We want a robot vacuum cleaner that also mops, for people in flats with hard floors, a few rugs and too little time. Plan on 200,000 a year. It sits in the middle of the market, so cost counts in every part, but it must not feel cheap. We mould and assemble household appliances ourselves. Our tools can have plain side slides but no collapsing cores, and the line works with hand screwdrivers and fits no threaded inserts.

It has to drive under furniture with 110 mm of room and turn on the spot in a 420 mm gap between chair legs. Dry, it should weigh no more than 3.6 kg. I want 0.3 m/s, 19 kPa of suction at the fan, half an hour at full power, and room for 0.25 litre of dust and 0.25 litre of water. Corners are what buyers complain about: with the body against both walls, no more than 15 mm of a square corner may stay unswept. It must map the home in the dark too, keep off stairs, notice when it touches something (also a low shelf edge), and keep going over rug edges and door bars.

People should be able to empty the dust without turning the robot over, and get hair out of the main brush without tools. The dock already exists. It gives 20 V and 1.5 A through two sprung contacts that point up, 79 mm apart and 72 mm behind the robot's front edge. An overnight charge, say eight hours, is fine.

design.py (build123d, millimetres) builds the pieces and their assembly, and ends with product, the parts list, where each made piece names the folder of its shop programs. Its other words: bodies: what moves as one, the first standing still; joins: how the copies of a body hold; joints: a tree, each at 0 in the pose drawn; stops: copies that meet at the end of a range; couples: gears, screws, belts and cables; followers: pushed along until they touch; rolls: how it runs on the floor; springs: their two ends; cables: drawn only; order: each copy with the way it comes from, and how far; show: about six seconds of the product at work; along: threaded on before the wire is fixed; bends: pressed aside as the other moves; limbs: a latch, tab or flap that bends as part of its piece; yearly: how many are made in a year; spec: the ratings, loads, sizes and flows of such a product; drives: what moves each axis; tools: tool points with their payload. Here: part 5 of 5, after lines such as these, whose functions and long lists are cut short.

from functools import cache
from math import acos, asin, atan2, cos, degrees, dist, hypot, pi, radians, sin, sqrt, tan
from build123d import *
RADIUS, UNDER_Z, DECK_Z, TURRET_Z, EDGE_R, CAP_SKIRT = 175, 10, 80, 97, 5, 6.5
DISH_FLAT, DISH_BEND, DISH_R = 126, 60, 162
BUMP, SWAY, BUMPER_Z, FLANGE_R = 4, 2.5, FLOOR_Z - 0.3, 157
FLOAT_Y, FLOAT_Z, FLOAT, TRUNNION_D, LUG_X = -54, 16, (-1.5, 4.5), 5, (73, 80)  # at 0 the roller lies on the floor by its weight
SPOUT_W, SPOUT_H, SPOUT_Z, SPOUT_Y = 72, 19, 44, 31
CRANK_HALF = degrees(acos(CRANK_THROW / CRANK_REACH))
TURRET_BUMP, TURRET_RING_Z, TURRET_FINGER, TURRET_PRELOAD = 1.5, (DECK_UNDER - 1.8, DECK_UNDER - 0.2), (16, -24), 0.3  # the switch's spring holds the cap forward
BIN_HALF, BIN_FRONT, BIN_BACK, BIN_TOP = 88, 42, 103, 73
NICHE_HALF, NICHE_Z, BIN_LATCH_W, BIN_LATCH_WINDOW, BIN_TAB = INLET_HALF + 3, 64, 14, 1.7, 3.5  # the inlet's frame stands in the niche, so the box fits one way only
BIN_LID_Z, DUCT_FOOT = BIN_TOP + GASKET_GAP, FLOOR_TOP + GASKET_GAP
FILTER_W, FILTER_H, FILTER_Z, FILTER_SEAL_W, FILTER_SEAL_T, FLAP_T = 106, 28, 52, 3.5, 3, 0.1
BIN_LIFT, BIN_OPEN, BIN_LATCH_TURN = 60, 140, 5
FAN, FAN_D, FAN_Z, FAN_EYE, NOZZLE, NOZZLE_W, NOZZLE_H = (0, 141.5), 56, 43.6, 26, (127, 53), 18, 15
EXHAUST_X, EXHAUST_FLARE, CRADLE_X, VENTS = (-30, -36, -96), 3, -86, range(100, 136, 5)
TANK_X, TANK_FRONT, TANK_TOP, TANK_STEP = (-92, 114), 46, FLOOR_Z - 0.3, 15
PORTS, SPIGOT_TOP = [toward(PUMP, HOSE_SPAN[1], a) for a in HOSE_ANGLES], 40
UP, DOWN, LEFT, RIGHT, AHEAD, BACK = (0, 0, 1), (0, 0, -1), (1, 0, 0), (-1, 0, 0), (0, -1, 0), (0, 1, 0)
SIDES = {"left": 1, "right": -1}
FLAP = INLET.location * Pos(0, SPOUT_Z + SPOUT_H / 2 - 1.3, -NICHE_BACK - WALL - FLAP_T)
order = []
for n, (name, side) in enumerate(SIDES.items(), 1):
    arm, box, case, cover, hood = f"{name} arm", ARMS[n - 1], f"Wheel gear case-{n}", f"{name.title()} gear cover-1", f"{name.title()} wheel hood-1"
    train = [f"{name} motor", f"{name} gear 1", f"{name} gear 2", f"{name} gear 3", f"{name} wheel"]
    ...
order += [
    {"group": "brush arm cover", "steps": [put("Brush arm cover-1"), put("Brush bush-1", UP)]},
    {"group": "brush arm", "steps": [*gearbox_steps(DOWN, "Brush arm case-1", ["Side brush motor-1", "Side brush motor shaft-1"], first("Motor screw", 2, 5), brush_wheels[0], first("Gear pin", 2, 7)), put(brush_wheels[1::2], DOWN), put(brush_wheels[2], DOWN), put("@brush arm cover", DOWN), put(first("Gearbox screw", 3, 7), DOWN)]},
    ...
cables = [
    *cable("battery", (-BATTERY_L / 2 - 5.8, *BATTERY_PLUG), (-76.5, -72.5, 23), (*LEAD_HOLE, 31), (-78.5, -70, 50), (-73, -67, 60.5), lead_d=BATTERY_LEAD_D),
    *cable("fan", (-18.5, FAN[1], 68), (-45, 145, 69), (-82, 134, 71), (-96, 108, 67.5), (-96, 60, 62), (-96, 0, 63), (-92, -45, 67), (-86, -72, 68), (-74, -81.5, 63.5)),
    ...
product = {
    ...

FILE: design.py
    "limbs": [
        {"name": "flap", "of": "Dust flap-1", "box": [[-SPOUT_W, -SPOUT_H - 2, -1], [SPOUT_W, 0, 1]], "at": list((FLAP * Pos(0, 0, FLAP_T / 2)).position), "axis": list(LEFT), "range": [0, 70]},
        {"name": "dust box latch", "of": "Dust box lid-1", "box": [[-BIN_LATCH_W, BIN_FRONT - 4, NICHE_Z - 6], [BIN_LATCH_W, BIN_FRONT - 0.2, BIN_LID_Z - 0.1]], "at": [0, BIN_FRONT - 2, BIN_LID_Z], "axis": list(RIGHT), "range": [0, BIN_LATCH_TURN]},
    ],
    "rolls": {"along": list(AHEAD), "wheels": [["left wheel", "Tyre-1"], ["right wheel", "Tyre-2"], ["caster roller", "Caster roller-1"]]},
    "drives": [
        *({"joint": f"{name} wheel", "by": [f"Wheel motor-{n}", f"Wheel motor shaft-{n}"], "rated": 0.15, "peak": 0.6, "speed": 490} for n, name in enumerate(SIDES, 1)),
        {"joint": "roller", "by": ["Roller motor-1", "Roller motor shaft-1"], "rated": 0.06, "peak": 0.25, "speed": 7800},
        {"joint": "side brush", "by": ["Side brush motor-1", "Side brush motor shaft-1"], "rated": 0.04, "peak": 0.15, "speed": 1320},
        {"joint": "arm crank", "by": ["Arm gearmotor-1", "Arm gearmotor shaft-1"], "rated": 0.08, "peak": 0.25, "speed": 150},
        {"joint": "scanner", "by": ["Scanner motor-1", "Scanner motor shaft-1"], "rated": 0.004, "peak": 0.01, "speed": 1800},
        {"joint": "fan", "by": ["Fan-1", "Fan impeller-1"], "rated": 0.009, "peak": 0.012, "speed": 420000},
    ],
    "tools": [{"on": "Tank-1", "at": [0, (TANK_FRONT + DISH_R) / 2, TANK_STEP], "payload_kg": 0.25}],
    "cables": cables,
    "order": order,
    "show": [
        {"move": {"roll": 250, "roller": 1440, "side brush": -720, "scanner": 720, "fan": 2880}, "seconds": 2, "steady": True},
        {"move": {"roll": 400, "arm crank": round(2 * CRANK_HALF), "roller float": FLOAT[1] / 2, "roller": 2520, "side brush": -1260, "scanner": 1260, "fan": 5040}, "seconds": 1.5, "steady": True},
        {"move": {"roll": 440, "bumper": BUMP, "turret": TURRET_BUMP, "roller": 2880, "side brush": -1440, "scanner": 1440, "fan": 5760}, "seconds": 0.5, "steady": True},
        {"move": {"roll": 200, "bumper": 0, "turret": 0, "arm crank": 0, "roller float": 0, "caster swivel": 180, "roller": 4320, "side brush": -2160, "scanner": 2160, "fan": 8640}, "seconds": 2, "steady": True},
    ],
    "spec": {
        "grams": 3200,
        "size": [2 * RADIUS, 2 * RADIUS, TURRET_Z], "volts": 14.4, "watts": 100,
        "flows": [
            {"of": "air", "bar": 0.19, "in": [0, SPOUT_Y - 2, SPOUT_Z], "out": [EXHAUST_X[2] + 3, *NOZZLE], "open": {"flap": 70}, "bore": 8},
            {"of": "water", "bar": 0.1, "in": [*PORTS[0], UNDER_Z + 5], "out": [*PORTS[1], UNDER_Z + 2], "bore": 1.5},
        ],
    },
}
